We supply machine builders, who fit our vehicles into their own picking and assembly lines. They now ask for a compact autonomous mobile robot with a lifting deck, to carry boxes and pick up wheeled carts.

1. Volume: 400 a year.
2. Payload: 150 kg, centred within 100 mm of the deck's middle. Top speed: 2 m/s.
3. Cart undersides stand 340 mm above the floor. The robot passes below with at least 20 mm of air, then raises the cart at least 20 mm, in 5 s at most.
4. At most 620 mm wide and 850 mm long. It must turn on the spot in a 1 m aisle.
5. At most 130 kg.
6. Dry indoor use on level floors, with sills up to 3 mm. Keep 5 mm clear under the body.
7. Six hours on a charge, and a recharge in 30 minutes on our floor dock. The dock gives 98 A through two sprung contacts, 50 mm apart across the robot and 52 mm in from its rear face.
8. Safety to ISO 3691-4, performance level d. Detect people over at least 240 degrees; stop from full speed, loaded, within 1.5 m. A stop button at each end, and restart only by hand. No gap over 4 mm round the moving deck. It can be pushed by hand with a flat battery.
9. Customers' attachments bolt down with M6 at 73 and 133 mm either side of the middle, 332 mm ahead and behind, and at 228 mm either side, 187 mm behind. They need 24 V at 12 A, Ethernet, USB and stop signals.
10. One fitter reaches the battery and control electronics within 15 minutes, with the robot on its wheels.
11. Price aim: 15,000 dollars. We are a sheet-metal and machining shop, with 15,000 dollars for new tooling.

---

## What the wheels and the deck must bear

At the limits of mass and payload the robot weighs 130 + 150 = 280 kg, or 2.75 kN. Two driven wheels carry 1.37 kN each with the payload in the middle, and one carries 1.7 kN with it 100 mm to that side. The lift raises 1.47 kN of payload and some 0.19 kN of deck, 1.66 kN in all. I size the lift's supports for all of that over the front or the rear rollers, which is harsher than the 100 mm offset allowed.

## Three storeys under a 340 mm cart

| Height above floor, mm | Content |
|---|---|
| 0 to 162 | wheels, battery, electronics |
| 162 to 203 | floor and slot for the safety scanner |
| 203 to 209 | carrier plate |
| 209 to 296 | lift |
| 296 to 308 | lift frame and deck |

The scanner looks out through the slot over 270 degrees. All cables that cross the robot there run inside a black waist in its blind sector.

## Choices that settle the layout

| Choice | Taken | Alternative, and why it loses |
|---|---|---|
| Driven axle | at mid-length; the body sweeps an 844 mm circle | 280 mm off the middle it sweeps about 1,350 mm, too much for the aisle |
| Corner support | omni wheels, 125 x 84 mm, in a 127 mm bay | a swivel caster with the same wheel and 40 mm trail sweeps 222 mm |
| Suspension | fixed, with adjustable casters; but see the weak spots | sprung arms follow rougher floors, but add pivots, springs and cost |
| Lift | four cranks and one actuator, 1.5 kN | a scissor with 360 mm arms, folded to 40 mm, needs 1.66 / tan 6.4° = 15 kN |
| Body | cut and bent sheet | castings or pressings would use up the tooling money |

The price aim spoke for the fixed suspension, and the tooling limit decides the body.

## Keeping the driven wheels on the floor

Each caster sits on an eccentric with 3.5 mm of throw. It is set 2 mm above the driven wheels' plane, so the robot leans slightly on to one pair. The other pair then hangs 4 mm up, and a 3 mm sill under either pair doesn't lift the driven wheels. Wear of 0.5 mm on the tyres' radius cuts the 4 mm to 3, so service resets the casters before it goes further. A caster load of 1.37 kN turns the eccentric with 1.37 x 3.5 = 4.8 N m. I estimate that the M10 bolt holds it with 65 N m.

## Drive units end to end

The wheel is 150 mm across, so 2 m/s is 255 rpm. Through a 12:1 planetary gearbox the motor turns at 3,060 rpm; it may turn at 3,500. Its 1.27 N m gives about 14 N m at the wheel, 40 at peak.

- Rolling at 2 % and speeding up at 0.5 m/s² takes 55 + 140 = 195 N. The two wheels give 2 x 14 / 0.075 = 373 N.
- Climbing a 3 mm sill from rest takes 1.7 kN x 21 mm = 36 N m at the heavier wheel, within the peak.
- The 2 N m motor brakes give 2 x 2 x 12 / 0.075 = 640 N, or 2.3 m/s². That stops 280 kg in 0.87 m, plus 0.4 m for a 0.2 s delay.

The axle runs in two 6205 bearings, 27 mm between centres, so the gearbox carries no wheel load. With the payload in the middle, the outer one takes 1.37 x 45.5 / 27 = 2.3 kN. With a 14.8 kN rating that gives about 17,000 hours at full speed, or half that with the payload always at its side limit. Motor, brake and encoder lie in line, and leave 14 mm between the two units.

## One actuator raises four corners

Two shafts each carry two 62 mm cranks, which swing from 30 degrees below level to 30 above: a 62 mm lift. Their rollers run in slotted rails under the deck. The actuator pushes 70 mm levers on the front shaft, and a link turns the rear one.

Lever and crank swing together, so the force stays near 1.66 x 62 / 70 = 1.5 kN throughout. The actuator is rated at 3 kN. It uses 70 of its 75 mm stroke, and its self-locking screw holds the load. Four 16 mm posts guide the deck. Lowered, the rails rest on four pads.

A 70 mm skirt closes the edge. Fully raised, it still reaches 16 mm down inside the rim.

## From the rollers to the frame

The front posts stand 66 mm ahead of the middle, out of the scanner's view, so the carrier overhangs them. Two 12 x 40 mm aluminium beams stiffen it. With the whole lift load over the front rollers, each beam bears 830 N x 82 mm = 68 N m at its M6 hole nearest the post. That section has 1,900 mm³, so the stress is 36 MPa, far below the yield of 6061-T6. Even tripled at the hole's edge, it swings by only 54 MPa either side of its mean, against a fatigue strength of about 97 MPa. The posts pass the load to the flanges of the welded frame's 5 mm side walls.

## Power, stops and cables

The battery holds 26.4 V x 35 Ah = 924 Wh, and feeds two contactors in series. A safety controller opens them and closes the brakes, while the computer stays on; a reset button restores drive power. A sprung key switch opens the brakes from a reserve output, so that a flat robot can be pushed.

Battery leads are 16 mm² for 58 A, wheel drivers' feeds 6 mm² for 20 A. No cable enters a wheel's bay. The deck's leads hang in a free span to couplers on the carrier.

Bought parts include motors, gearboxes, brakes, bearings, casters, actuator, cam followers, battery, drivers, computer, safety parts, sensors and connectors.

## Materials and processes at 400 a year

| Pieces | Material | Process, and what it asks |
|---|---|---|
| Frame, drawer pans | S355, 5 mm; wheel guards S235, 2 mm | laser, bend, weld; tabs locate the walls |
| Lower and upper covers | 304, 1.5 mm | laser, rolled corners; strips with no pressed shapes |
| Slot floor, waist | 5052, 2 mm | laser, rolled corners, weld |
| Carrier, deck | 6061, 6 mm | laser; the carrier is then routed and drilled in a jig |
| Beams, bearing blocks | 6061 | mill, ream for dowels |
| Drive mounts | 6061 | turn; both bearing seats in one chucking |
| Levers, cranks, link | S355 | laser, ream |
| Axles, pins | 42CrMo4 | turn |
| Lift rails | 42CrMo4, 10 mm | laser, mill the roller tracks |
| Lift frame, skirt | S235 | laser, weld, then drill |
| Tyres | TPU | mould on to the hub |
| Rim | 6063 | extrude, bend to a ring |
| Dock contacts | copper | mill, silver plate |

The tyre needs a mould and the rim a die; the light band is bent over a simple form. Sheet pieces leave the laser with square edges that can cut a fitter's hands, so all are deburred before bending, to a note on the drawings.

## Built in blocks, opened from the ends

The frame gets its drive units, casters and side electrics first. The carrier is built on the bench with lift, lights and upper cover, then lowered on to the posts. Guides, rails and lift frame follow, and the deck closes the top.

Battery and dock contacts form a rear drawer; computer, safety controller and scanner a front one. Each is wired on the bench. In service, four cover bolts and four drawer screws free either end, and the drawer slides out on its cables' slack.

## Check against the brief

| Need | Verdict |
|---|---|
| 400 a year | not shown; the shop's hours for eight robots a week have to be worked out |
| 150 kg | to be tested; actuator, beams and wheel bearings bear it by the sums above |
| 2 m/s | met at 3,060 motor rpm |
| Under and up | met: 308 mm lowered and 370 raised, so 32 mm of air and 30 mm of lift; the lean takes under 3 mm of either |
| Lift in 5 s | met: 62 / 15 = 4.1 s |
| Size | met: 550 mm wide, 750 mm long over the stop buttons |
| 1 m aisle | met: 844 mm |
| 130 kg | to be tested; 117 kg by my own estimate, and the changes below add to it, so weigh the first one |
| 3 mm sills | to be tested; the casters allow 4 mm, and 3 mm when due for a reset, but from rest the heavier driven wheel needs 36 of its 40 N m |
| Dry indoor use | met: IP20, with no seal against water needed |
| 5 mm clear | to be tested; 6 mm under the dock block, leaning, less what the tyres give under load and lose by wear |
| Six hours | to be tested; 123 W mean needs 738 Wh, but that mean must be worked out for the buyer's duty: on the move the electrics can draw about 117 W, and rolling loaded at 2 m/s takes 110 W more at the wheels. An attachment that draws 12 A throughout cuts it below three hours. Question to the buyer: is a mean of 31 W enough for attachments? That is the 186 Wh left in a new battery run flat, over six hours; ageing and the reserve for pushing take from it |
| Recharge in 30 minutes | to be tested; 35 / 98 h = 21 minutes at full current, a rate that the battery's maker has to confirm |
| Dock contacts | met for place: 50 mm apart, 52 mm from the rear; but the dock's contacts land on the pads' stainless screw heads, which have to move aside for 98 A |
| 240 degrees | met: 270 |
| Stop in 1.5 m | to be tested; 1.3 m by the sum, if both driven wheels grip; braking and a payload set forward shift weight to the unbraked casters, so work out the grip for the tallest load |
| ISO 3691-4, level d | missed as drawn, by the rear sensor and by brakes that a hollow can lift off the floor; to be tested after the changes below |
| Stop buttons, restart by hand | met: one at each end, and only the reset button restores drive power |
| Gap of 4 mm | met: 2 mm at most |
| Pushed by hand | to be tested |
| Attachments | met but for the voltage: ten M6 points, the battery's nominal 26.4 V through a 16 A socket behind a 15 A fuse, data and stop sockets. Eight LiFePO4 cells reach 29.2 V on charge, above the 28.8 V that 24 V devices usually stand. Question to the buyer: do the attachments bear it, or must a converter be added? The robot's own 24 V parts get the same voltage, so their limits have to be checked too. |
| Service in 15 minutes | to be tested |
| Price and tooling | not costed; sheet covers and a single lift actuator serve them, the changes below add cost; price parts, mould and die before release |

Some weak spots remain, and each needs a change. A higher sill, a 2 mm hollow or the foot of a ramp above 1.4 % can lift the driven wheels, which alone have brakes; when the casters are due for a reset, 1.5 mm or 1.1 % is enough. The front pair of casters must be sprung, as the rear pair holds up the dock block; its force and travel, and the clearance left under that block, have to be worked out. The lift can't be lowered by hand, so fingers caught under a cart stay there if the power fails: the actuator needs a hand drive, within reach when a cart is on the deck. Behind the scanner's field there is only a range sensor, which reports to the computer: a safety-rated one, wired to the safety controller and covering the robot's full width, must replace it. The rear panel has to make room for it, and its reach sets the reversing speed.

Not yet in the model:
- sprung casters, rear sensor, hand drive and moved contact screws, which hold up its release

design.py (build123d, millimetres) builds the pieces and their assembly, and ends with product, the parts list, where each made piece names the folder of its shop programs. Its other words: bodies: what moves as one, the first standing still; joins: how the copies of a body hold; joints: a tree, each at 0 in the pose drawn; stops: copies that meet at the end of a range; loops: pins that close a linkage; couples: gears, screws, belts and cables; rolls: how it runs on the floor; cables: drawn only; order: each copy with the way it comes from, and how far; show: about six seconds of the product at work; along: threaded on before the wire is fixed; carries: the load of its use; yearly: how many are made in a year; spec: the ratings, loads, sizes and flows of such a product; drives: what moves each axis; tools: tool points with their payload. Part 1 of 4:

FILE: design.py
"""Autonomous mobile robot with a lift deck. The front is toward -y, its left side at +x."""

import math
from functools import cache

from build123d import *


SIDES = (1, -1)  # left, right
ENDS = (-1, 1)  # front, rear
UP, DOWN = (0, 0, 1), (0, 0, -1)
BASED = (Align.CENTER, Align.CENTER, Align.MIN)


def pairs(*points):
    """Each point on the left side and on the right."""
    return [(s * x, y) for x, y in points for s in SIDES]


def corners(x, y):
    return pairs((x, -y), (x, y))


def circle_of(diameter, count, first=0):
    turns = [math.radians(first + 360 * k / count) for k in range(count)]
    return [(diameter / 2 * math.cos(a), diameter / 2 * math.sin(a)) for a in turns]


# Standard parts
PITCH = {3: 0.5, 4: 0.7, 5: 0.8, 6: 1.0, 8: 1.25, 10: 1.5, 16: 2.0}
CLEAR = {3: 3.4, 4: 4.5, 5: 5.5, 6: 6.6, 8: 9.0, 10: 10.5}
SOCKET = {3: 2.5, 4: 3, 5: 4, 6: 5, 8: 6, 10: 8}
CAP_HEAD = {3: 5.5, 4: 7, 5: 8.5, 6: 10, 8: 13, 10: 16}  # ISO 4762
BUTTON_HEAD = {3: (5.7, 1.65), 4: (7.6, 2.2), 5: (9.5, 2.75), 6: (10.5, 3.3)}  # ISO 7380
SUNK = 2.24  # ISO 10642 head, in diameters
LEAD_IN = 0.5
LOCKNUT = {8: (13, 6.8, 9.2), 16: (24, 10.5, 16)}  # ISO 7040, DIN 985
WELD_NUT = {8: (14, 6.5), 10: (17, 8)}  # DIN 929
WELD_HOLE, WELD_COLLAR = {8: 10.5, 10: 12.5}, {8: 0.9, 10: 1.15}  # DIN 929: the hole in the plate, and the height of the collar that centres the nut in it
CLINCH = {4: (5.4, 7.9, 2), 6: (8.7, 11, 4)}  # hole, body and height of a self-clinching nut
CLIP = {10: (20, 1.2), 12: (23, 1.3)}  # DIN 6799, by its groove: outside and thickness
DOWEL_D, DOWEL_L, DOWEL_PRESS, DOWEL_SLIP, DOWEL_DEPTH = 6, 12, 5.98, 6.03, 9  # ISO 2338 m6: pressed into one piece, a slip fit in the other

# Skin
WIDTH, LENGTH, HEIGHT, CORNER = 550, 740, 308, 100
COVER_T = 1.5
SKIN_Z, SLOT_Z, BAND_Z, COVER_Z, RIM_Z = 26, 164, 205, 220, 297
BAND_T = 4
SEAM = 0.4  # between the lower covers, at the sides
RIM_IN, RIM_FOOT, RIM_LAND, RIM_PLAY = 12.5, 289, 0.4, 0.2
RIM_TAP = 11  # depth of the holes under the rim
RIM_POST_AT, RIM_POST_IN = 140, 8
RIM_POSTS = corners(RIM_POST_AT, LENGTH / 2 - RIM_POST_IN) + corners(WIDTH / 2 - RIM_POST_IN, RIM_POST_AT)
RIB_L, RIB_W, RIB_T, RIB_HOLE = 330, 18, 2, 8.6  # back the upper cover's lower edge
TAPE_T, TAPE_GAP = 1.5, 1  # foam between rib and light band, free and squeezed
BRACKET_T, BRACKET_W, BRACKET_FOOT, BRACKET_H, BRACKET_HOLE = 2, 24, 22, 20, 13.5
BRACKET_X, BRACKET_Y = 162, 120

PANEL_L, PANEL_H, PANEL_T, PANEL_Z, PANEL_GAP = 251, 72, 4, 87.5, 0.5
PANEL_SCREWS = corners(63.5, 30)
WINDOW_L, WINDOW_H = 93, 25
STOP_X, STOP_D, STOP_PROUD, STOP_HOLE = 89, 30, 5, 22.3  # IEC 60947-5-1 mounting hole
STOP_FLUTES = 32  # round the switch's collar
DISH_D, DISH_LIP, DISH_THREAD, DISH_PITCH = 62, 1.5, 56, 1.5
DISH_MOUTH, DISH_FLOOR, DISH_DEPTH, DISH_WALL = 53, 44, 15, 3
DISH_NUT_D, DISH_NUT_H = 66, 6
RANGER_L, RANGER_H, RANGER_DEPTH = 36, 22, 24
RANGER_SCREWS = [(0, -29), (0, 29)]
BUTTON_X, ISOLATOR_X, CHARGE_X = 38, -90, -45
BUTTONS = dict(reset=-21, power=-3, release=21)  # one above the other; the release takes a key
BUTTON_M, BUTTON_L, RELEASE_M, RELEASE_L, CHARGE_M, CHARGE_L = 12, 24, 16, 30, 30, 36
ISOLATOR_M, ISOLATOR_W, ISOLATOR_H, ISOLATOR_L, ISOLATOR_RING = 30, 40, 50, 46, 3
ISOLATOR_TERMINALS, ISOLATOR_TERMINAL_AT, ISOLATOR_SOCKET_AT = 10, 24, 28  # from its axis, and behind the panel's face

# Welded frame
PLATE, FRAME_BEND = 5, 1.5
BASE_IN = 2
BASE_TOP = SKIN_Z + PLATE
FLOOR_T = 2
FRAME_TOP = SLOT_Z - FLOOR_T
WALL_X, FLANGE_X = 141, 180
WALL_OUT = WALL_X + PLATE
WALL_END = LENGTH / 2 - PANEL_T - PLATE
TAB, TAB_H, TAB_PLAY = 30, 4, 0.2
WALL_TABS, CROSS_TABS = (-175, -105, 105, 175), (-70, 70)
CROSS_Y, CROSS_FLANGE = 62, 32
CABLE_Z, CABLE_WINDOW = 133, 22
WALL_WINDOW, WINDOW_Z = 120, 128.5
CROSS_H = 125
VENT_X, VENT_L, VENT_W, VENT_PITCH = 215, 58, 8, 20
CHEEK_L, CHEEK_R = 70, 16
GUARD_Y, GUARD_T, GUARD_X, GUARD_TOP = (79, 212), 2, 271, 156  # a guard at each end of a side bay keeps what the wheels throw off the electrics
GUARD_RELIEF, GUARD_NOTCH = 8, 23  # for the wall's weld and bend, and for the cover's bracket
BAY_Y = (GUARD_Y[0] + GUARD_T + GUARD_Y[1]) / 2
DRAWER_LUG_W, DRAWER_LUG_Z, DRAWER_SCREW_Z = 28, (58, 146), (72, 132)  # each drawer is screwed to two lugs
DRAWER_SCREWS = pairs(*[(WALL_OUT + DRAWER_LUG_W - 11, z - PANEL_Z) for z in DRAWER_SCREW_Z])
GRIP_L, GRIP_H, GRIP_Z = 100, 22, 141

# Omni casters
CASTER_D, CASTER_X, CASTER_Y = 125, 193, 280
CASTER_ROWS, ROLLERS, ROLLER_D, ROLLER_L = (-32, -12, 12, 32), 8, 19, 28
SLEEVE_BORE, SLEEVE_D, SLEEVE_COLLAR = 20, 25, 30  # in 6905 bearings
CASTER_RAISE, THROW = 2, 3.5
CASTER_Z, CASTER_BOLT_Y = CASTER_D / 2 + CASTER_RAISE, CASTER_Y + THROW
ECCENTRIC_BORE, ECCENTRIC_HEAD_T, ECCENTRIC_FLATS = 10.2, 5.5, 27
CHEEK_X = 2 * CASTER_X - WALL_OUT + 2
SLEEVE_L = CHEEK_X - WALL_OUT - ECCENTRIC_HEAD_T

# Drive units, measured out from the robot's middle along the axle
WHEEL_D, WHEEL_W, TRACK, TYRE_T = 150, 40, 460, 8
AXLE_Z = WHEEL_D / 2
RATIO = 12
ENCODER_AT, BRAKE_AT, MOTOR_AT, GEARBOX_AT, GEARBOX_FACE = 7, 22, 48, 114, 172
ENCODER_D, BRAKE_D, MOTOR_D, GEARBOX_D, MOTOR_SHAFT = 52, 60, 68, 70, 11
MOTOR_SCREWS, BRAKE_SCREWS, GEARBOX_SCREWS = circle_of(58, 4, 45), circle_of(44, 3, 60), circle_of(62, 4)
BEARING_ID, BEARING_OD, BEARING_W, BEARING_RACE = 25, 52, 15, 33.6
SEAL_ID, SEAL_OD, SEAL_W = 30, 42, 7  # DIN 3760
SPACER_L, SPACER_BORE, GEARBOX_PILOT = 12, 46, 5
BEARINGS_AT = (GEARBOX_FACE + GEARBOX_PILOT, GEARBOX_FACE + GEARBOX_PILOT + BEARING_W + SPACER_L)
LIP_AT = BEARINGS_AT[1] + BEARING_W
MOUNT_END = LIP_AT + SEAL_W + 1
MOUNT_D, MOUNT_FLANGE, MOUNT_FLANGE_T, MOUNT_PILOT, MOUNT_ROOM = 84, 120, 10, 78, 73
MOUNT_BOLTS, LOCK_WASHER_T = corners(42, 28), 2.5
COUNTERBORE_D, COUNTERBORE = 9.5, 5.5
HUB_AT, HUB_WEB, HUB_BORE, HUB_RIM = LIP_AT + SPACER_L, 18, 22, 6
HUB_D = WHEEL_D - 2 * TYRE_T
HUB_RIB_W, HUB_RIB_H = 16, 2  # knurled; locks the tyre
HUB_HOLE, HUB_HOLES = 25, circle_of(80, 6, 30)
AXLE_FROM, AXLE_TO, AXLE_DRIVE, AXLE_THREAD = 150, 270, 16, 16
DRIVE_KEY, WHEEL_KEY, CRANK_KEY = (5, 5, 18, 3), (6, 6, 16, 3.5), (6, 6, 14, 3.5)  # DIN 6885: width, height, length, depth in the shaft
AXLE_RELIEF = (HUB_AT + HUB_WEB - 0.5, HUB_AT + HUB_WEB + 2.5)
DRIVE_KEY_AT, WHEEL_KEY_AT = 161, HUB_AT + HUB_WEB / 2

# Battery drawer: pan, rear end wall, rear panel, battery and dock contacts are wired on the bench, and slide out rearward as one
VOLTS = 26.4
BATTERY_W, BATTERY_L, BATTERY_H, BATTERY_Y = 250, 200, 122, 173
PAN_TOP, BATTERY_FRONT, BATTERY_END = BASE_TOP + PLATE, BATTERY_Y - BATTERY_L / 2, BATTERY_Y + BATTERY_L / 2
BATTERY_SCREWS, BATTERY_TAP = corners(100, 80), 14
SOCKET_D, SOCKET_L, SOCKET_FLANGE, SOCKET_FLANGE_T = 16, 14, 24, 2  # touch-proof; a plug is off after 12, and has 20 or more behind it
ELBOW_D, ELBOW_H, BARREL_D, BARREL_AT, BARREL_L = 22, 28, 16, 19, 30  # the right-angle plugs, from the face that carries the socket
MAIN_X, DOCK_X, CHARGE_PLUG_X, SOCKET_Z = (50, 76), (-50, -76), 0, 52  # on the battery: plus and minus
CONTROL_SOCKETS, CONTROL_SOCKET_L = dict(data=(-112, 126), button=(-112, 146), reserve=(114, 146)), 10
MULTI_X, MULTI_Y, MULTI_W, MULTI_L, MULTI_H, MULTI_EARS = -113, 317, 14, 28, 80, 20  # the drawer's signals leave by this socket
MULTI_PLUG_W, MULTI_PLUG_L, MULTI_PLUG_H, MULTI_TONGUE = 18, 24, 36, (8, 12, 26)
MULTI_SCREWS = [(MULTI_X, MULTI_Y + e * MULTI_EARS) for e in ENDS]
PAN_W, TONGUE_W, TONGUE_L, TONGUE_PLAY = 270, 60, 24, 0.5  # both drawers' pans; the tongue enters the cross member, and holds the inner end
WELL_W, WELL_L = 236, 186  # the pan covers it
CLEARANCE = 6  # under the dock block, with the robot leaning on its rear casters
DOCK_Y, DOCK_L, DOCK_W, DOCK_R, DOCK_BEVEL, DOCK_SCREW_X = 318, 140, 62, 10, 6, 55
DOCK_Z = CLEARANCE + 1.25 * CASTER_RAISE
DOCK_T = BASE_TOP - DOCK_Z
CONTACT_X, CONTACT_W, CONTACT_L, CONTACT_T, CONTACT_R, CONTACT_EDGE = 25, 30, 44, 8, 5, 2
CONTACT_SUNK = 0.5  # the bevelled block meets what lies on the floor; the dock's sprung contacts rise to the pads
CONTACT_SEAT = CONTACT_SUNK + CONTACT_T
FERRULE_HOLE, FERRULE_PLAY, FERRULE_FLANGE, FERRULE_FLANGE_T = 16, 0.2, 22, 3
LUG_T, LUG_REACH, LUG_H, SPRING_WASHER_T = 3, 15, 20, 2
TERMINAL_Z = BASE_TOP + FERRULE_FLANGE_T

# Electronics drawer: pan, front end wall, front panel, computer, safety controller, inertial unit, scanner, camera and sounder slide out forward as one
EAR, PLUG = 4, 8
UNIT_Y, UNIT_L, UNIT_PLUG_Z, UPPER_PLUG_Z = -212, 100, 60, 82
PAN_SHOULDER, PAN_NECK = -150, 80
PAN_WINDOWS = ((-115, 9, -254, -170), (47, 115, -254, -170), (-122, -84, -346, -270), (84, 122, -346, -270), (-72, 72, -306, -268), (0, 66, -150, -88))
COMPUTER_X, COMPUTER_W, COMPUTER_H = -53, 136, 54
SAFETY_X, SAFETY_W, SAFETY_H = 81, 80, 65
COMPUTER_PLUGS = dict(right_antenna=-88, ethernet=-78, battery=-68, ranger=-58, inertial=-46, usb=-32, left_antenna=-22, detector=-12, supply=-2, link=10)
SAFETY_LOWER = dict(link=46, port=56, release=66, rear_stop=76, reset=86, first_coil=96, supply=106, left_driver=116)
SAFETY_UPPER = dict(right_driver=51, right_brake=61, right_encoder=71, lift=81, left_encoder=91, left_brake=101, second_coil=111)
SAFETY_PLUGS = SAFETY_LOWER | SAFETY_UPPER
COMPUTER_FRONT, SAFETY_FRONT = dict(camera=-90, scanner=-14), dict(sounder=56, scanner=70, stop=STOP_X)
COMPUTER_SCREWS = [(COMPUTER_X + x, UNIT_Y + y) for x, y in corners(COMPUTER_W / 2 + 6, 38)]
SAFETY_SCREWS = [(SAFETY_X + s * (SAFETY_W / 2 + 6), UNIT_Y) for s in SIDES]
INERTIAL_AT, INERTIAL_EARS = (COMPUTER_PLUGS["inertial"], -98), 24
INERTIAL_SCREWS = [(INERTIAL_AT[0] + s * INERTIAL_EARS, INERTIAL_AT[1]) for s in SIDES]
UNIT_SCREWS = COMPUTER_SCREWS + SAFETY_SCREWS + INERTIAL_SCREWS

# Electrics in the side bays, and the boards
DRIVER_Z, DRIVER_L, DRIVER_H, DRIVER_T, DRIVER_EARS, DRIVER_PITCH, DRIVER_PLUG = 69, 104, 66, 36, 58, 14, 22
DRIVERS = [(1, -BAY_Y), (-1, -BAY_Y), (-1, BAY_Y)]  # left wheel, right wheel, lift
CONTACTOR_X, CONTACTOR_Y, CONTACTOR_W, CONTACTOR_H, CONTACTOR_EARS, CONTACTOR_POLE = 200, (BAY_Y + 33, BAY_Y - 33), 40, 55, 25, 10.5
CONTACTOR_SCREWS = [(CONTACTOR_X, y + e * CONTACTOR_EARS) for y in CONTACTOR_Y for e in ENDS]
FUSE_X, FUSE_W, FUSE_L, FUSE_H = 237, 26, 126, 40
FUSE_PLUGS = dict(left=91, motors=127, right=141.5, lift=159.5, battery=174, board=200)
FUSE_SCREWS = [(FUSE_X, y) for y in (108, 187)]
BOARD_T, BOARD_STANDOFF, BOARD_HOLE = 1.6, 8, 3.2
POWER_L, POWER_H, POWER_Z, POWER_HOLES = 128, 72, 80, corners(60, 31)
POWER_PLUGS = dict(port=-46, logic=-28, computer=-14, safety=4, lights=22, supply=46)
PEG_D, PEG_AT = 3, (POWER_PLUGS["computer"], POWER_H / 2 - 4.6)  # holds the computer's Micro-Fit 3.0 header
LIGHTING_L, LIGHTING_W, LIGHTING_Y, LIGHTING_HOLES = 80, 50, -270, corners(35, 20)
LIGHTING_FEED, LIGHTING_PLUG = 20, 8

# Scanner, camera and slot
SCANNER_Y, SCANNER_W, SCANNER_Z, SCANNER_SHOULDER, SCANNER_TOP = -305, 79, 107, 170, 202
SCANNER_SCREWS = pairs((28, -300), (28, -276))
CAMERA_L, CAMERA_H, CAMERA_DEPTH, CAMERA_Y, CAMERA_EDGE, CAMERA_SCREW = 90, 25, 25, -367, 2.5, 22.5
LENSES = ((-32, 11, 11), (-11, 20, 14), (17.5, 11, 11), (32.5, 8, 8))  # place, width, height
SENSOR_T, SENSOR_W, SENSOR_FOOT, SENSOR_EAR, SENSOR_KNEE, SENSOR_WASHER_T = 3, 80, 30, 76, 18, 1
SENSOR_Y = CAMERA_Y + CAMERA_DEPTH
SENSOR_SCREWS = pairs((60, -323))
SLOT_SCREWS = pairs((67, -278))
LID_X, LID_Y, LID_GAP, LID_REST = 98, SCANNER_Y + SCANNER_W / 2 + 0.5, 0.5, 88  # the slot's floor round the scanner comes out with the drawer
SOUNDER_AT, SOUNDER_D, SOUNDER_M = (-73, -338), 36, 28
WAIST_NOSE, WAIST_NOSE_Y, WAIST_X, WAIST_END, WAIST_R = 37, -262, 215, 314, 30  # clears the scanner's 270 degrees
POST_X, POST_D, POST_SPIGOT, POST_SPIGOT_H, POST_WASHER_T = 164, 24, 12, 4, 4
POSTS = pairs((POST_X, -66), (POST_X, 290))
FLOOR_SCREWS = corners(POST_X, 30) + corners(158, 354)
RISER_X = 192  # cables rise here from the side bays
FLOOR_WINDOW, RISERS = (-138, 138, -156, 304), [(s * (RISER_X + 4) - 14, s * (RISER_X + 4) + 14, 82, 200) for s in SIDES]
BRIDGE_Y, BRIDGE_X, BRIDGE_W, BRIDGE_H, BRIDGE_FOOT = 172, 144, 16, 16.5, 28  # the cables are tied to it
BRIDGE_SCREWS = pairs((POST_X, BRIDGE_Y))

# Carrier and lift
CARRIER_Z, CARRIER_T, CARRIER_IN, REBATE_IN = 203, 6, 2, BAND_T + 0.3
CARRIER_TOP = CARRIER_Z + CARRIER_T
BEAM_X, BEAM_L, BEAM_H, BEAM_T, BEAM_SCREWS = 145, 600, 40, 12, (-280, -180, -140, -100, 40, 180, 220, 260)
BEAM_SLOT_Y, BEAM_HOLE_Y = -230, 110  # the rear dowel places a beam; the front one lies in a slot and only lines it up
BEAM_DOWELS, BEAM_SLOT_L, BEAM_SLOT_W = (BEAM_SLOT_Y, BEAM_HOLE_Y), 8, 6.05
CARRIER_WINDOWS = ((24, 100, 184, 290), (-135, -92, 134, 284), (34, 80, 64, 134))  # save weight
# Every lead of the upper body and the deck ends at a coupler in the plug panel. The lower harness comes up to it through a window that passes a hand
HARNESS_WINDOW = (44, 122, -102, -46)
COUPLER_X, COUPLER_Y, COUPLER_Z, COUPLER_PITCH, COUPLER_RISE = 79, -5, 255, 27, 26
COUPLER_ROWS = (("Lift", "Right antenna", "Lights"), ("Ethernet", "Power", "Left antenna"), ("Signal", "USB", "Detector"))  # from below
COUPLERS = {name: (COUPLER_X + (i - 1) * COUPLER_PITCH, COUPLER_Z + (k - 1) * COUPLER_RISE) for k, row in enumerate(COUPLER_ROWS) for i, name in enumerate(row)}
COUPLER_M, COUPLER_HEAD, COUPLER_HEAD_H, COUPLER_L = 16, 20, 8, 14
CORD_M, CORD_THREAD, CORD_D, CORD_L = 12, 8, 15, 30  # IEC 61076-2 plug
PLUG_PANEL_T, PLUG_PANEL_EDGE, PLUG_PANEL_FOOT = 2, 14, 26
PLUG_PANEL_SCREWS = [(COUPLER_X + s * COUPLER_PITCH / 2, COUPLER_Y + 17) for s in SIDES]
WAIST_H = CARRIER_Z - SLOT_Z - 0.5
STROKE, CRANK_L, LEVER_L, LINK_AT = 62, 62, 70, 38
SWING = math.degrees(math.asin(STROKE / 2 / CRANK_L))
SHAFT_Y, SHAFT_Z, SHAFT_D, JOURNAL_D = (-120, 240), 272, 25, 20
BLOCK_X, BLOCK_T, BLOCK_FOOT, BLOCK_KERB, BLOCK_R, BLOCK_ROOT, BLOCK_SCREW, BLOCK_DOWEL, BLOCK_TAP = 152, 24, 72, 14, 17, 5.5, 28, 10, 18
BUSH_GRIP = 0.04  # wrapped bushes are made oversize
BUSH_D, BUSH_FLANGE, BUSH_FLANGE_T, BUSH_L = 23, 30, 1.5, 20  # ISO 3547 flanged bush
CRANK_X, CRANK_T, CRANK_BOSS, CRANK_TIP = 177, 15, 20, 13
SHAFT_SHOULDER, SHAFT_END = BLOCK_X - BUSH_FLANGE_T - 0.3, CRANK_X + CRANK_T
CRANK_KEYWAY = (*CRANK_KEY[:2], CRANK_T + 9, CRANK_KEY[3])  # runs out at the shaft's end
CRANK_KEYWAY_AT = CRANK_X + (CRANK_KEYWAY[2] - CRANK_KEY[0]) / 2
FOLLOWER_D, FOLLOWER_W, FOLLOWER_STUD = 22, 12, 10  # KR 22
FOLLOWER_Z = SHAFT_Z - STROKE / 2
FOLLOWER_Y = [y - CRANK_L * math.cos(math.radians(SWING)) for y in SHAFT_Y]
LEVER_X, LEVER_T, LEVER_GAP, LEVER_BOSS, LEVER_TIP = -45, 8, 28, 21, 12
FORK = LEVER_GAP + 2 * LEVER_T
PIN_D, PIN_PLAY, PIN_HEAD, PIN_COLLAR = 12, 0.04, 16, 5.5
CLIP_D, GUIDE_CLIP_D, CLIP_PLAY = 10, 12, 0.05
CLIP_T, CLIP_GROOVE = CLIP[CLIP_D][1], CLIP[CLIP_D][1] + CLIP_PLAY
LINK_T, LINK_W, LINK_EYE, LINK_BORE = 8, 16, 13, 14
PIN_GRIP, LINK_GRIP = FORK + 0.6, PIN_COLLAR + LINK_T + 0.5
LINK_L = SHAFT_Y[1] - SHAFT_Y[0]
LINK_X = LEVER_X - FORK / 2 - PIN_COLLAR - 0.25 - LINK_T
ANCHOR_Y, ANCHOR_Z, ANCHOR_H, ANCHOR_NOSE, ANCHOR_TAIL, ANCHOR_SLOT = 130, 224, 28, 14, 50, 17
ANCHOR_SCREWS, ANCHOR_DOWELS = pairs((14, 24), (14, 41)), [(0, 26), (0, 42)]
GUIDES, GUIDE_D, GUIDE_BORE, GUIDE_HEAD, GUIDE_Z, GUIDE_HEAD_T = pairs((110, -165), (110, 95)), 16, 18, 22, 168, 4
HOUSING_D, HOUSING_FLANGE, HOUSING_FLANGE_T, HOUSING_H, HOUSING_ROOM, GUIDE_BUSH = 30, 54, 6, 75, 24, 20
HOUSING_STOP = GUIDE_Z + GUIDE_HEAD_T + STROKE - CARRIER_TOP
HOUSING_SCREWS, DRIVER_WAY = circle_of(42, 3, 90), 10  # the lift frame is open over each screw
GUIDE_FLATS, GUIDE_FLATS_H = 13, 5  # a spanner holds the post through the lift frame's windows
# A post's spigot lies in a thin seat under the lift frame, and its screw clamps the washer to the spigot only. So the frame can bend by 20 mrad
# without tilting the post; the rated load bends it by 7 at most
SEAT_D, SEAT_T, SEAT_BORE, SEAT_PLAY, SEAT_LIFT, SEAT_ROOM = 30, 3, 12, 0.08, 0.4, 20
GUIDE_WASHER_T = 1.6
GUIDE_CLIP_Z = CARRIER_TOP + HOUSING_H + 1  # the post hangs on this clip while the lift frame is off
GUIDE_GROOVE = (GUIDE_CLIP_Z - GUIDE_Z, GUIDE_CLIP_Z - GUIDE_Z + CLIP[GUIDE_CLIP_D][1] + CLIP_PLAY)
RAIL_X, RAIL_T, RAIL_L, RAIL_H, RAIL_LOBE, RAIL_TAP = SHAFT_END + 2, 10, 600, 28, 60, 15
RAIL_SCREWS = (-280, -180, -60, 60, 180, 280)
TRACK_Y = [y - CRANK_L * (1 + math.cos(math.radians(SWING))) / 2 for y in SHAFT_Y]
TRACK_L, TRACK_H = 36, FOLLOWER_D + 0.6
PAD_D, PAD_H = 20, 8
PADS = pairs(*[(RAIL_X + RAIL_T / 2, y) for y in TRACK_Y])
LIMIT_AT, LIMIT_X, LIMIT_T, LIMIT_FOOT, LIMIT_W, LIMIT_L, LIMIT_HOLE, LIMIT_SET = 56, -11, 3, 27, 106, 40, 8.5, 3
LIMIT_TURN = SWING + math.degrees(math.asin(LEVER_BOSS / LIMIT_AT) - math.asin((LEVER_BOSS - LEVER_TIP) / LEVER_L))  # the lever's edge arrives at the stroke's end
LIMIT_SCREWS = [(LIMIT_X + 18, SHAFT_Y[1] + e * 12) for e in ENDS]
LIMIT_FACE = LEVER_X + FORK / 2 + 1.2
STRIP_IN, STRIP_W, STRIP_H, STRIP_GAP = 14, 6, 10, 20
ANTENNAS = pairs((100, 337))

# Deck
DECK_T, DECK_IN = 6, 13.3
DECK_Z = HEIGHT - DECK_T
LIFT_T = 6
LIFT_Z = DECK_Z - LIFT_T
DECK_SCREWS = pairs((90, -349), (223, -323), (232, -182), (232, -10), (244, 164), (223, 323), (120, 345)) + [(0, 345)]
ATTACHMENTS, ATTACHMENT_MOUTH = corners(73, 332) + corners(133, 332) + pairs((228, 187)), 9
HATCH_AT, HATCH_W, HATCH_L, HATCH_R, HATCH_GAP = (60, 229), 116, 166, 4, 0.5
HATCH_SCREWS = corners(51, 75)
DETECTOR_AT, DETECTOR_D, DETECTOR_M, DETECTOR_L = (-114, 148), 36, 30, 36
SKIRT_IN, SKIRT_T, SKIRT_H = 14, 2, 70
TRAY_AT, TRAY_W, TRAY_L, TRAY_H, TRAY_T = (62, 190), 92, 56, 27, 2
PORTS, PORT_M, PORT_L = [(38, 177), (54, 203), (70, 177), (86, 203)], 16, 24
TRAY_Z = LIFT_Z - TRAY_H
HANGER_X, HANGER_Y, HANGER_Z, HANGER_T, HANGER_W, HANGER_FOOT = 82, 150, 221.5, 3, 16, 46  # the sockets' cables are tied to it


def on_lever(shaft, radius, turn=SWING):
    """Where a point of the lever lies, as y and z."""
    return SHAFT_Y[shaft] + radius * math.sin(math.radians(turn)), SHAFT_Z - radius * math.cos(math.radians(turn))


ROD_EYE = on_lever(0, LEVER_L)
ACTUATOR_L = math.dist(ROD_EYE, (ANCHOR_Y, ANCHOR_Z))
ACTUATOR_STROKE = math.dist(on_lever(0, LEVER_L, -SWING), (ANCHOR_Y, ANCHOR_Z)) - ACTUATOR_L
ACTUATOR_SPARE = (75 - ACTUATOR_STROKE) / 2  # of its own stroke, at each end
ACTUATOR_WAY = (0, (ROD_EYE[0] - ANCHOR_Y) / ACTUATOR_L, (ROD_EYE[1] - ANCHOR_Z) / ACTUATOR_L)
LIMITS = [on_lever(1, LIMIT_AT, turn) for turn in (LIMIT_TURN, -LIMIT_TURN)]
COVER_SCREWS = corners(BRACKET_X, LENGTH / 2 - COVER_T - BRACKET_HOLE) + corners(WIDTH / 2 - COVER_T - BRACKET_HOLE, BRACKET_Y)
GUIDE_SCREWS = [(x + u, y + v) for x, y in GUIDES for u, v in HOUSING_SCREWS]
BLOCK_SCREWS, BLOCK_DOWELS = (pairs(*[(BLOCK_X + BLOCK_T / 2, y + e * at) for y in SHAFT_Y for e in ENDS]) for at in (BLOCK_SCREW, BLOCK_DOWEL))
CARRIER_SCREWS = [(LEVER_X + x, ANCHOR_Y + y) for x, y in ANCHOR_SCREWS] + pairs(*[(BEAM_X, y) for y in BEAM_SCREWS])
DOWELS = BLOCK_DOWELS + [(LEVER_X + x, ANCHOR_Y + y) for x, y in ANCHOR_DOWELS] + pairs(*[(BEAM_X, y) for y in BEAM_DOWELS])
BATTERY_POINTS = [(x, BATTERY_Y + y) for x, y in BATTERY_SCREWS]
RAIL_POINTS = pairs(*[(RAIL_X + RAIL_T / 2, y) for y in RAIL_SCREWS])
HATCH_POINTS = [(HATCH_AT[0] + x, HATCH_AT[1] + y) for x, y in HATCH_SCREWS]
LIGHTING_POINTS = [(x, LIGHTING_Y + y) for x, y in LIGHTING_HOLES]
DOCK_SCREWS = pairs((DOCK_SCREW_X, DOCK_Y))


# Sketch elements

def outline(inset, mode=Mode.ADD):
    """The body's plan, drawn in by inset."""
    RectangleRounded(WIDTH - 2 * inset, LENGTH - 2 * inset, CORNER - inset, mode=mode)


def slab(points):
    """An outline from its left half."""
    Polygon(*points, *[(-x, y) for x, y in reversed(points)], align=None)


def holes(points, diameter):
    with Locations(*points):
        Circle(diameter / 2, mode=Mode.SUBTRACT)


def window(x0, x1, y0, y1, radius=8):
    with Locations(((x0 + x1) / 2, (y0 + y1) / 2)):
        RectangleRounded(abs(x1 - x0), abs(y1 - y0), radius, mode=Mode.SUBTRACT)


def arm(boss, tip, length):
    """Two round ends and their tangents, along x."""
    lean = (boss - tip) / length
    rise = math.sqrt(1 - lean**2)
    Circle(boss)
    with Locations((length, 0)):
        Circle(tip)
    Polygon((boss * lean, -boss * rise), (length + tip * lean, -tip * rise), (length + tip * lean, tip * rise), (boss * lean, boss * rise), align=None)


def pedestal(foot, height, radius, kerb):
    """A round head at height on a foot with upright kerbs."""
    touch = math.atan2(kerb - height, foot / 2) + math.acos(radius / math.hypot(foot / 2, height - kerb))
    x, y = radius * math.cos(touch), height + radius * math.sin(touch)
    Polygon((-foot / 2, 0), (foot / 2, 0), (foot / 2, kerb), (x, y), (-x, y), (-foot / 2, kerb), align=None)
    with Locations((0, height)):
        Circle(radius)


def section(*points):
    """Half the section of a round piece, as radius and height."""
    return Face(Wire.make_polygon([(r, 0, z) for r, z in points]))


def folded(plane, thickness, *points, inside=1):
    """The section of a sheet whose middle runs through the points, with right-angled bends; inside is their radius, in thicknesses."""
    with BuildSketch(plane) as sheet:
        with BuildLine():
            FilletPolyline(*points, radius=(inside + 0.5) * thickness)
            offset(amount=thickness / 2, side=Side.BOTH, kind=Kind.ARC)
        make_face()
        for tip, before in ((points[0], points[1]), (points[-1], points[-2])):
            with Locations(Vector(tip) + (Vector(tip) - Vector(before)).normalized() * thickness / 2):
                Rectangle(thickness, thickness, mode=Mode.SUBTRACT)
    return sheet.sketch


def sunk_holes(points, z, size, way=1):
    """Countersunk holes for ISO 10642 screws, from the face at z that looks up or down."""
    with Locations(*[Location((x, y, z), (0 if way > 0 else 180, 0, 0)) for x, y in points]):
        CounterSinkHole(CLEAR[size] / 2, SUNK * size / 2, depth=20, counter_sink_angle=90)


def blind_holes(places, size, depth):
    with Locations(*places):
        Cylinder(size / 2, depth, align=(Align.CENTER, Align.CENTER, Align.MAX), mode=Mode.SUBTRACT)


def reamed_holes(places, diameter, depth):
    with Locations(*places):
        CounterSinkHole(diameter / 2, diameter / 2 + LEAD_IN, depth, counter_sink_angle=90)


def facing(point, way=UP):
    """A place whose z looks that way."""
    return Location(Plane(point, z_dir=way))


def key_pocket(key, diameter, z):
    """The outline of a DIN 6885 A key on the floor of its pocket, which looks toward +x."""
    width, _, length, depth = key
    with BuildSketch(Plane.YZ.offset(diameter / 2 - depth)) as pocket:
        with Locations((0, z)):
            SlotOverall(length, width, rotation=90)
    return pocket.sketch


def keyway_top(key, diameter):
    return diameter / 2 - key[3] + key[1] + 0.3


def keyway(key, diameter):
    Rectangle(keyway_top(key, diameter), key[0], align=(Align.MIN, Align.CENTER), mode=Mode.SUBTRACT)


# Welded frame

def make_base_plate():
    with BuildPart() as plate:
        with BuildSketch():
            outline(BASE_IN)
            for s in SIDES:
                window(s * (WALL_OUT - 0.3), s * WIDTH, -66, 66, 12)  # drive wheel
                for e in ENDS:
                    window(s * (CASTER_X - 44), s * (CASTER_X + 44), e * CASTER_Y - 64, e * CASTER_Y + 64, 10)
                    window(s * (WALL_OUT - 0.3), s * (CHEEK_X + 0.3), e * CASTER_Y - 16, e * CASTER_Y + 16, 2.5)
            with Locations(*pairs(*[(WALL_X + PLATE / 2, y) for y in WALL_TABS])):
                Rectangle(PLATE + TAB_PLAY, TAB + TAB_PLAY, mode=Mode.SUBTRACT)
            with Locations(*[(x, e * (CROSS_Y + PLATE / 2)) for x in CROSS_TABS for e in ENDS]):
                Rectangle(TAB + TAB_PLAY, PLATE + TAB_PLAY, mode=Mode.SUBTRACT)
            window(-DOCK_L / 2 - 2, DOCK_L / 2 + 2, DOCK_Y - DOCK_W / 2 - 2, LENGTH, DOCK_R)  # the dock block slides in here
            with Locations((0, BATTERY_Y)):
                RectangleRounded(WELL_W, WELL_L, 20, mode=Mode.SUBTRACT)
            with Locations(*[(s * VENT_X, y) for s, y in DRIVERS]), GridLocations(0, VENT_PITCH, 1, 5):
                SlotOverall(VENT_L, VENT_W, mode=Mode.SUBTRACT)
            holes(CONTACTOR_SCREWS + FUSE_SCREWS, 4)
            holes(COVER_SCREWS, CLEAR[5])
        extrude(amount=PLATE)
    return plate.part


def make_side_wall():
    """Stands on z = 0 with its inner face on x = 0; the flange points outward."""
    high, reach = FRAME_TOP - BASE_TOP, FLANGE_X - WALL_X
    with BuildPart() as wall:
        extrude(folded(Plane.XZ, PLATE, (PLATE / 2, 0), (PLATE / 2, high - PLATE / 2), (reach, high - PLATE / 2), inside=FRAME_BEND), WALL_END, both=True)
        with Locations(*[(PLATE / 2, y, -TAB_H) for y in WALL_TABS]):
            Box(PLATE, TAB, TAB_H, align=BASED)
        with BuildSketch(Plane.YZ.offset(-1)):
            with Locations((0, AXLE_Z - BASE_TOP)):
                Circle(MOUNT_PILOT / 2)
                with Locations(*MOUNT_BOLTS):
                    Circle(WELD_HOLE[8] / 2)
            with Locations(*pairs((CASTER_BOLT_Y, CASTER_Z - BASE_TOP))):
                Circle(WELD_HOLE[10] / 2)
            with Locations(*pairs((BAY_Y, WINDOW_Z - BASE_TOP))):
                RectangleRounded(WALL_WINDOW, CABLE_WINDOW, 8)
            with Locations(*pairs(*[(BAY_Y + e * DRIVER_EARS, DRIVER_Z - BASE_TOP) for e in ENDS])):
                Circle(2)
            with Locations(*[(BAY_Y + y, POWER_Z - BASE_TOP + z) for y, z in POWER_HOLES]):
                Circle(1.5)
        extrude(amount=PLATE + 1, mode=Mode.SUBTRACT)
        blind_holes([(POST_X - WALL_X, e * y, high) for _, y in POSTS[::2] for e in ENDS], WELD_HOLE[8], PLATE)
        blind_holes([(x - WALL_X, y, high) for x, y in FLOOR_SCREWS + corners(*BRIDGE_SCREWS[0]) if x > 0], 4, PLATE)
    return wall.part


def make_cross_member():
    """The rear one, with its inner face on y = 0; the notch in its foot takes a pan's tongue."""
    with BuildPart() as member:
        top = CROSS_H - PLATE / 2
        extrude(folded(Plane.YZ, PLATE, (PLATE / 2, 0), (PLATE / 2, top), (-CROSS_FLANGE, top), inside=FRAME_BEND), WALL_X, both=True)
        with Locations(*[(x, PLATE / 2, -TAB_H) for x in CROSS_TABS]):
            Box(TAB, PLATE, TAB_H, align=BASED)
        with BuildSketch(Plane.XZ):
            with Locations((0, 56)):
                RectangleRounded(230, 72, 15)
            Rectangle(TONGUE_W + 2 * TONGUE_PLAY, 2 * (PLATE + TONGUE_PLAY))
        extrude(amount=-PLATE, mode=Mode.SUBTRACT)
    return member.part


def make_end_wall():
    """About the middle of the end panel. The face of a drawer; the slot's floor rests on the middle of its top edge."""
    foot, ears, top = (z - PANEL_Z for z in (BASE_TOP, DRAWER_LUG_Z[0], FRAME_TOP - 1))
    half = [(WALL_OUT, foot), (WALL_OUT, ears), (WALL_OUT + DRAWER_LUG_W, ears), (WALL_OUT + DRAWER_LUG_W, top), (LID_REST + 5, top), (LID_REST, top + 1)]
    with BuildPart() as wall:
        with BuildSketch():
            slab(half)
            Rectangle(2 * STOP_X, 44, mode=Mode.SUBTRACT)
            window(BUTTON_X - 13, BUTTON_X + 13, BUTTONS["reset"] - 10, BUTTONS["release"] + 13, 6)
            holes(pairs((STOP_X, 0)), DISH_NUT_D + 2)
            with Locations((0, GRIP_Z - PANEL_Z)):
                SlotOverall(GRIP_L, GRIP_H, mode=Mode.SUBTRACT)
            holes(PANEL_SCREWS + RANGER_SCREWS, 4)
        extrude(amount=PLATE)
        sunk_holes(DRAWER_SCREWS, PLATE, 5)
    return wall.part


def make_drawer_lug():
    """Its welded edge lies on x = 0."""
    middle = sum(DRAWER_LUG_Z) / 2
    with BuildPart() as lug:
        with BuildSketch():
            Rectangle(DRAWER_LUG_W, DRAWER_LUG_Z[1] - DRAWER_LUG_Z[0], align=(Align.MIN, Align.CENTER))
            holes([(x - WALL_OUT, z + PANEL_Z - middle) for x, z in DRAWER_SCREWS[::2]], 5)
        extrude(amount=PLATE)
    return lug.part


def make_wheel_guard():
    """Stands on y = 0, against the side wall at x = 0."""
    wide, high = GUARD_X - WALL_OUT, GUARD_TOP - BASE_TOP
    with BuildPart() as guard:
        with BuildSketch():
            Polygon((GUARD_RELIEF, 0), (wide - GUARD_NOTCH, 0), (wide - GUARD_NOTCH, GUARD_NOTCH), (wide, GUARD_NOTCH), (wide, high),
                    (GUARD_RELIEF, high), (0, high - GUARD_RELIEF), (0, GUARD_RELIEF), align=None)
        extrude(amount=GUARD_T)
    return guard.part


def make_caster_cheek():
    with BuildPart() as cheek:
        with BuildSketch():
            pedestal(CHEEK_L, CASTER_Z - BASE_TOP, CHEEK_R, 8)
            holes([(0, CASTER_Z - BASE_TOP)], CLEAR[10])
        extrude(amount=PLATE)
    return cheek.part


def pan_tongue():
    """Half of a pan's inner end."""
    tip, side = BATTERY_FRONT - TONGUE_L, TONGUE_W / 2
    return [(side - 8, tip), (side, tip + 12), (side, BATTERY_FRONT)]


def make_electronics_pan():
    """The front drawer's floor; it slides on the base plate."""
    with BuildPart() as pan:
        with BuildSketch():
            slab([(PAN_W / 2, -WALL_END), (PAN_W / 2, PAN_SHOULDER), (PAN_NECK, PAN_SHOULDER + 20), (PAN_NECK, -BATTERY_FRONT), *[(x, -y) for x, y in reversed(pan_tongue())]])
            for sides in PAN_WINDOWS:
                window(*sides)
            holes(UNIT_SCREWS, 4)
            holes(SENSOR_SCREWS, 5)
        extrude(amount=PLATE)
    return pan.part


def make_battery_pan():
    """The rear drawer's floor; it slides on the base plate."""
    with BuildPart() as pan:
        with BuildSketch():
            slab([*pan_tongue(), (PAN_W / 2 - 8, BATTERY_FRONT), (PAN_W / 2, BATTERY_FRONT + 12), (PAN_W / 2, WALL_END)])
            window(-44, 44, DOCK_Y - 18, DOCK_Y + 26)  # dock terminals
            window(80, 122, BATTERY_END + 12, WALL_END - 14)
            holes(MULTI_SCREWS, 4)
            holes(DOCK_SCREWS, 5)
        extrude(amount=PLATE)
        sunk_holes(BATTERY_POINTS, 0, 6, -1)
    return pan.part


# Drive unit: z runs out along the axle from the robot's middle

def make_drive_mount():
    pilot, room, bore, seal = MOUNT_PILOT / 2 - 0.1, MOUNT_ROOM / 2, BEARING_OD / 2 - 0.01, SEAL_OD / 2
    barrel, flange, start, back = MOUNT_D / 2, MOUNT_FLANGE / 2, WALL_OUT - 4, WALL_OUT + MOUNT_FLANGE_T
    with BuildPart() as mount:
        revolve(section((room, start), (pilot - 0.5, start), (pilot, start + 0.5), (pilot, WALL_OUT), (flange - 0.5, WALL_OUT), (flange, WALL_OUT + 0.5),
                        (flange, back), (barrel, back), (barrel, MOUNT_END - 1), (barrel - 1, MOUNT_END), (seal + 0.5, MOUNT_END), (seal, MOUNT_END - 0.5),
                        (seal, LIP_AT), (bore, LIP_AT), (bore, GEARBOX_FACE + 0.5), (bore + 0.5, GEARBOX_FACE), (room, GEARBOX_FACE)), Axis.Z)
        blind_holes([(x, y, back) for x, y in MOUNT_BOLTS], CLEAR[8], MOUNT_FLANGE_T)
        with Locations(*[(x, y, MOUNT_END) for x, y in GEARBOX_SCREWS]):
            CounterBoreHole(CLEAR[5] / 2, COUNTERBORE_D / 2, COUNTERBORE, MOUNT_END - GEARBOX_FACE)
    return mount.part


def make_axle():
    drive, seat, hub, thread = AXLE_DRIVE / 2 - 0.01, BEARING_ID / 2 + 0.005, HUB_BORE / 2 - 0.01, AXLE_THREAD / 2
    collar, (shoulder, relief) = GEARBOX_FACE + 0.5, AXLE_RELIEF
    with BuildPart() as axle:
        revolve(section((0, AXLE_FROM), (drive - 0.5, AXLE_FROM), (drive, AXLE_FROM + 0.5), (drive, collar), (SEAL_ID / 2, collar), (SEAL_ID / 2, BEARINGS_AT[0]),
                        (seat, BEARINGS_AT[0]), (seat, HUB_AT - 2.5), (hub, HUB_AT - 1), (hub, shoulder - 0.5), (hub - 0.5, shoulder), (thread - 1.5, shoulder),
                        (thread - 1.5, relief), (thread, relief), (thread, AXLE_TO - 1.5), (thread - 1.5, AXLE_TO), (0, AXLE_TO)), Axis.Z)
        extrude(key_pocket(DRIVE_KEY, AXLE_DRIVE, DRIVE_KEY_AT), 5, mode=Mode.SUBTRACT)
        extrude(key_pocket(WHEEL_KEY, HUB_BORE, WHEEL_KEY_AT), 5, mode=Mode.SUBTRACT)
    return axle.part


def make_axle_spacer():
    bore, outside = BEARING_ID / 2 + 0.05, SEAL_ID / 2
    with BuildPart() as spacer:
        revolve(section((bore, 0), (outside, 0), (outside, SPACER_L - 0.5), (outside - 0.3, SPACER_L), (bore, SPACER_L)), Axis.Z)
    return spacer.part


def make_bearing_spacer():
    """Between the outer rings."""
    bore, outside = SPACER_BORE / 2, BEARING_OD / 2 - 0.1
    with BuildPart() as spacer:
        revolve(section((bore, 0), (outside, 0), (outside, SPACER_L - 0.3), (outside - 0.3, SPACER_L), (bore, SPACER_L)), Axis.Z)
    return spacer.part


def make_wheel_hub():
    inner, outer, rim, bore = (TRACK - WHEEL_W) / 2, (TRACK + WHEEL_W) / 2, HUB_D / 2 - HUB_RIM, HUB_BORE / 2
    rib = [(HUB_D / 2 + rise, (TRACK + side * HUB_RIB_W) / 2) for rise, side in ((0, -1), (HUB_RIB_H, -1), (HUB_RIB_H, 1), (0, 1))]
    with BuildPart() as hub:
        revolve(section((bore + 0.5, HUB_AT), (rim, HUB_AT), (rim, inner), (HUB_D / 2, inner), *rib, (HUB_D / 2, outer), (rim, outer), (rim, HUB_AT + HUB_WEB),
                        (bore, HUB_AT + HUB_WEB), (bore, HUB_AT + 0.5)), Axis.Z)
        with BuildSketch(Plane.XY.offset(HUB_AT)):
            with Locations(*HUB_HOLES):
                Circle(HUB_HOLE / 2)
            Rectangle(keyway_top(WHEEL_KEY, HUB_BORE), WHEEL_KEY[0], align=(Align.MIN, Align.CENTER))
        extrude(amount=HUB_WEB, mode=Mode.SUBTRACT)
    return hub.part


def make_tyre():
    with BuildPart() as tyre:
        with Locations((0, 0, TRACK / 2)):
            Cylinder(WHEEL_D / 2, WHEEL_W)
            fillet(tyre.edges().filter_by(GeomType.CIRCLE), 4)
            Cylinder(HUB_D / 2, WHEEL_W, mode=Mode.SUBTRACT)
            Cylinder(HUB_D / 2 + HUB_RIB_H, HUB_RIB_W, mode=Mode.SUBTRACT)
    return tyre.part


def make_gearbox_case():
    face, pilot = GEARBOX_FACE, GEARBOX_FACE + GEARBOX_PILOT - 0.2  # the case seats on its face, not on the bearing
    with BuildPart() as case:
        revolve(section((17.2, GEARBOX_AT + 3), (20, GEARBOX_AT + 3), (20, GEARBOX_AT), (GEARBOX_D / 2, GEARBOX_AT), (GEARBOX_D / 2, face),
                        (BEARING_OD / 2 - 0.03, face), (BEARING_OD / 2 - 0.03, pilot), (SPACER_BORE / 2, pilot), (SPACER_BORE / 2, face), (17.2, face)), Axis.Z)
        blind_holes([(x, y, face) for x, y in GEARBOX_SCREWS], 5, 12)
        blind_holes([facing((x, y, GEARBOX_AT), DOWN) for x, y in MOTOR_SCREWS], 4, 12)
    return case.part


def make_gearbox_input():
    with BuildPart() as sun:
        revolve(section((MOTOR_SHAFT / 2, GEARBOX_AT + 4), (17.1, GEARBOX_AT + 4), (17.1, 140.8), (0, 140.8), (0, 137), (MOTOR_SHAFT / 2, 137)), Axis.Z)
    return sun.part

def make_gearbox_output():
    with BuildPart() as output:
        with BuildSketch(Plane.XY.offset(141)):
            Circle(17.1)
            Circle(AXLE_DRIVE / 2, mode=Mode.SUBTRACT)
            keyway(DRIVE_KEY, AXLE_DRIVE)
        extrude(amount=GEARBOX_FACE - 141)
    return output.part


def make_motor_stator():
    shaft, gap = MOTOR_SHAFT / 2 + 0.05, 17.5
    with BuildPart() as stator:
        revolve(section((shaft, MOTOR_AT), (MOTOR_D / 2, MOTOR_AT), (MOTOR_D / 2, GEARBOX_AT), (19.98, GEARBOX_AT), (19.98, GEARBOX_AT + 2.5), (shaft, GEARBOX_AT + 2.5),
                        (shaft, GEARBOX_AT - 10), (gap, GEARBOX_AT - 10), (gap, MOTOR_AT + 12), (shaft, MOTOR_AT + 12)), Axis.Z)
        with Locations((MOTOR_D / 2, 0, (MOTOR_AT + GEARBOX_AT) / 2)):
            Box(8, 14, 18)
        with Locations(*[facing((x, y, MOTOR_AT), DOWN) for x, y in MOTOR_SCREWS]):
            CounterBoreHole(CLEAR[4] / 2, 3.75, 4.5, GEARBOX_AT - MOTOR_AT)
        blind_holes([facing((x, y, MOTOR_AT), DOWN) for x, y in BRAKE_SCREWS], 3, 8)
    return stator.part


def make_motor_rotor():
    shaft = MOTOR_SHAFT / 2
    with BuildPart() as rotor:
        revolve(section((0, ENCODER_AT + 4), (shaft, ENCODER_AT + 4), (shaft, MOTOR_AT + 12.2), (17, MOTOR_AT + 12.2), (17, GEARBOX_AT - 10.2),
                        (shaft, GEARBOX_AT - 10.2), (shaft, 136), (0, 136)), Axis.Z)
    return rotor.part


def make_brake():
    with BuildPart() as brake:
        revolve(section((6, BRAKE_AT), (BRAKE_D / 2, BRAKE_AT), (BRAKE_D / 2, MOTOR_AT), (19, MOTOR_AT), (19, MOTOR_AT - 5), (6, MOTOR_AT - 5)), Axis.Z)
        with Locations((BRAKE_D / 2, 0, (BRAKE_AT + MOTOR_AT) / 2)):
            Box(10, 14, 10)
        blind_holes([(x, y, MOTOR_AT) for x, y in BRAKE_SCREWS], CLEAR[3], MOTOR_AT - BRAKE_AT)
    return brake.part


def make_brake_disc():
    with BuildPart() as disc:
        revolve(section((MOTOR_SHAFT / 2, MOTOR_AT - 4.8), (18.5, MOTOR_AT - 4.8), (18.5, MOTOR_AT - 0.2), (MOTOR_SHAFT / 2, MOTOR_AT - 0.2)), Axis.Z)
    return disc.part


def make_encoder():
    """Its plug has an outlet for each of its two channels."""
    with BuildPart() as encoder:
        revolve(section((0, ENCODER_AT), (ENCODER_D / 2, ENCODER_AT), (ENCODER_D / 2, BRAKE_AT), (6, BRAKE_AT), (6, ENCODER_AT + 3), (0, ENCODER_AT + 3)), Axis.Z)
        with Locations((ENCODER_D / 2, 0, (ENCODER_AT + BRAKE_AT) / 2)):
            Box(10, 14, 8)
        with Locations(*[facing((x, y, ENCODER_AT), DOWN) for x, y in BRAKE_SCREWS]):
            CounterBoreHole(CLEAR[3] / 2, 3, 2, BRAKE_AT - ENCODER_AT)
    return encoder.part


def make_omni_wheel():
    """Four rows of rollers, which let the corner slide sideways; the rollers are drawn fast to the hub"""
    pitch = (CASTER_D - ROLLER_D) / 2
    tip = math.sqrt((CASTER_D / 2) ** 2 - (ROLLER_L / 2) ** 2) - pitch
    with BuildPart() as roller:
        with BuildSketch():
            with BuildLine():
                ThreePointArc((tip, -ROLLER_L / 2), (ROLLER_D / 2, 0), (tip, ROLLER_L / 2))
                Polyline((tip, ROLLER_L / 2), (3, ROLLER_L / 2), (3, 20.5), (0, 20.5), (0, -20.5), (3, -20.5), (3, -ROLLER_L / 2), (tip, -ROLLER_L / 2))
            make_face()
        revolve(axis=Axis.Y)
    with BuildPart() as wheel:
        Cylinder(24, 2 * CASTER_ROWS[-1] + 20)
        for k, z in enumerate(CASTER_ROWS):
            first = 180 / ROLLERS * (1 - k % 2)
            with Locations((0, 0, z)):
                Cylinder(42, 14)
                with PolarLocations(50, ROLLERS, first + 180 / ROLLERS):
                    Box(22, 6, 11)
                with PolarLocations(pitch, ROLLERS, first):
                    add(roller.part)
        Hole(SLEEVE_D / 2 + 0.03)
    return wheel.part


def make_caster_sleeve():
    """Its collars keep the wheel in the middle; the cheeks are welded with a sleeve and its eccentric clamped between."""
    bore, collar = SLEEVE_BORE / 2, SLEEVE_COLLAR / 2
    near, far = (CASTER_X - WALL_OUT + s * (CASTER_ROWS[-1] + 10.2) for s in ENDS)
    with BuildPart() as sleeve:
        revolve(section((bore, 0), (collar, 0), (collar, near), (SLEEVE_D / 2, near), (SLEEVE_D / 2, far), (collar, far), (collar, SLEEVE_L), (bore, SLEEVE_L)), Axis.Z)
    return sleeve.part


def make_caster_eccentric():
    """It stops short of the wall, so that the bolt clamps its head and the sleeve. A thin spanner reaches the flats with the lower cover off."""
    shank, head, tip = SLEEVE_BORE / 2 - 0.02, SLEEVE_COLLAR / 2, ECCENTRIC_HEAD_T + SLEEVE_L - 1
    with BuildPart() as eccentric:
        revolve(section((0, 0), (head, 0), (head, ECCENTRIC_HEAD_T), (shank, ECCENTRIC_HEAD_T), (shank, tip - LEAD_IN), (shank - LEAD_IN, tip), (0, tip)), Axis.Z)
        with Locations(*[(0, s * (ECCENTRIC_FLATS / 2 + head), 0) for s in SIDES]):
            Box(2 * head, 2 * head, ECCENTRIC_HEAD_T, align=BASED, mode=Mode.SUBTRACT)
        with Locations((THROW, 0, tip)):
            Hole(ECCENTRIC_BORE / 2)
    return eccentric.part


# Battery, its plugs and the dock contacts

def power_sockets(places):
    for place in places:
        with Locations(place):
            Cylinder(SOCKET_FLANGE / 2, SOCKET_FLANGE_T, align=BASED)
            Cylinder(SOCKET_D / 2, SOCKET_L, align=BASED)


def make_battery():
    with BuildPart() as battery:
        Box(BATTERY_W, BATTERY_L, BATTERY_H, align=BASED)
        fillet(battery.edges().filter_by(Axis.Z), 4)
        power_sockets([facing((x, BATTERY_L / 2, SOCKET_Z - PAN_TOP), (0, 1, 0)) for x in (*MAIN_X, *DOCK_X, CHARGE_PLUG_X)])
        mouths = [facing((x, BATTERY_L / 2 + CONTROL_SOCKET_L, z - PAN_TOP), (0, 1, 0)) for x, z in CONTROL_SOCKETS.values()]
        with Locations(*mouths):
            Cylinder(CORD_D / 2, CONTROL_SOCKET_L + 1, align=(Align.CENTER, Align.CENTER, Align.MAX))
        blind_holes(mouths, CORD_M, CORD_THREAD + 1)
        blind_holes([facing((x, y, 0), DOWN) for x, y in BATTERY_SCREWS], 6, BATTERY_TAP)
    return battery.part


def make_elbow_plug():
    """Its socket stands on z = 0; the lead is crimped into the barrel, which points along x."""
    with BuildPart() as plug:
        revolve(section((SOCKET_D / 2 + LEAD_IN, SOCKET_FLANGE_T), (ELBOW_D / 2, SOCKET_FLANGE_T), (ELBOW_D / 2, ELBOW_H - 1), (ELBOW_D / 2 - 1, ELBOW_H), (0, ELBOW_H),
                        (0, SOCKET_L + 0.5), (SOCKET_D / 2, SOCKET_L + 0.5), (SOCKET_D / 2, SOCKET_FLANGE_T + LEAD_IN)), Axis.Z)
        with Locations(facing((SOCKET_D / 2 + 0.5, 0, BARREL_AT), (1, 0, 0))):
            Cylinder(BARREL_D / 2, BARREL_L - SOCKET_D / 2 - 0.5, align=BASED)
    return plug.part


def make_multi_socket():
    with BuildPart() as socket:
        cased_unit(MULTI_W, MULTI_L, MULTI_H, [(0, e * MULTI_EARS) for e in ENDS])
        with Locations(((MULTI_TONGUE[0] - MULTI_W) / 2, 0, PANEL_Z - PAN_TOP)):
            Box(*MULTI_TONGUE, mode=Mode.SUBTRACT)
    return socket.part


def make_multi_plug():
    """It bears on its socket at x = 0; the leads leave toward -y."""
    with BuildPart() as plug:
        Box(MULTI_PLUG_W, MULTI_PLUG_L, MULTI_PLUG_H, align=(Align.MAX, Align.CENTER, Align.CENTER))
        Box(MULTI_TONGUE[0] - 0.5, *MULTI_TONGUE[1:], align=(Align.MIN, Align.CENTER, Align.CENTER))
    return plug.part


def make_dock_block():
    """Drawn with its underside up."""
    with BuildPart() as block:
        with BuildSketch():
            RectangleRounded(DOCK_L, DOCK_W, DOCK_R)
        extrude(amount=DOCK_T)
        chamfer(block.edges().group_by(Axis.Z)[-1], DOCK_BEVEL)
        with Locations(*pairs((CONTACT_X, 0))):
            Hole(FERRULE_HOLE / 2)
        with BuildSketch(Plane.XY.offset(DOCK_T)):
            with Locations(*pairs((CONTACT_X, 0))):
                RectangleRounded(CONTACT_W + 0.4, CONTACT_L + 0.4, CONTACT_R + 0.2)
        extrude(amount=-CONTACT_SEAT, mode=Mode.SUBTRACT)
        with Locations(*[(x, y, DOCK_T) for x, y in pairs((DOCK_SCREW_X, 0))]):
            CounterBoreHole(CLEAR[5] / 2, COUNTERBORE_D / 2, COUNTERBORE)
    return block.part


def make_dock_contact():
    with BuildPart() as contact:
        with BuildSketch():
            RectangleRounded(CONTACT_W, CONTACT_L, CONTACT_R)
        extrude(amount=CONTACT_T)
        chamfer(contact.edges().group_by(Axis.Z)[-1], CONTACT_EDGE)
        sunk_holes([(0, 0)], CONTACT_T, 8)
    return contact.part


def make_contact_ferrule():
    """It stands on the pad and carries the lug, so that the screw clamps copper to copper; its flange only keeps the pad in the block."""
    bore, shank, flange, web = CLEAR[8] / 2, (FERRULE_HOLE - FERRULE_PLAY) / 2, FERRULE_FLANGE / 2, DOCK_T - CONTACT_SEAT
    with BuildPart() as ferrule:
        revolve(section((bore, -FERRULE_FLANGE_T), (flange, -FERRULE_FLANGE_T), (flange, 0), (shank, 0), (shank, web - LEAD_IN), (shank - LEAD_IN, web), (bore, web)), Axis.Z)
    return ferrule.part


def make_lug():
    """Its barrel stands up, toward +y."""
    with BuildPart() as lug:
        with BuildSketch():
            with Locations(Rot(0, 0, 90)):
                arm(8.5, 5.5, LUG_REACH)
            holes([(0, 0)], 8.4)
        extrude(amount=LUG_T)
        with Locations((0, LUG_REACH, 0)):
            Cylinder(5, LUG_H, align=BASED)
    return lug.part


# Bought electrics

def cased_unit(width, length, height, ears):
    """A case on a thin foot, whose ears take M4 screws."""
    Box(width, length, height, align=BASED)
    with BuildSketch() as foot:
        Rectangle(max(width, 2 * max(x for x, _ in ears) + 12), max(length, 2 * max(y for _, y in ears) + 12))
        holes(ears, CLEAR[4])
    extrude(foot.sketch, EAR)
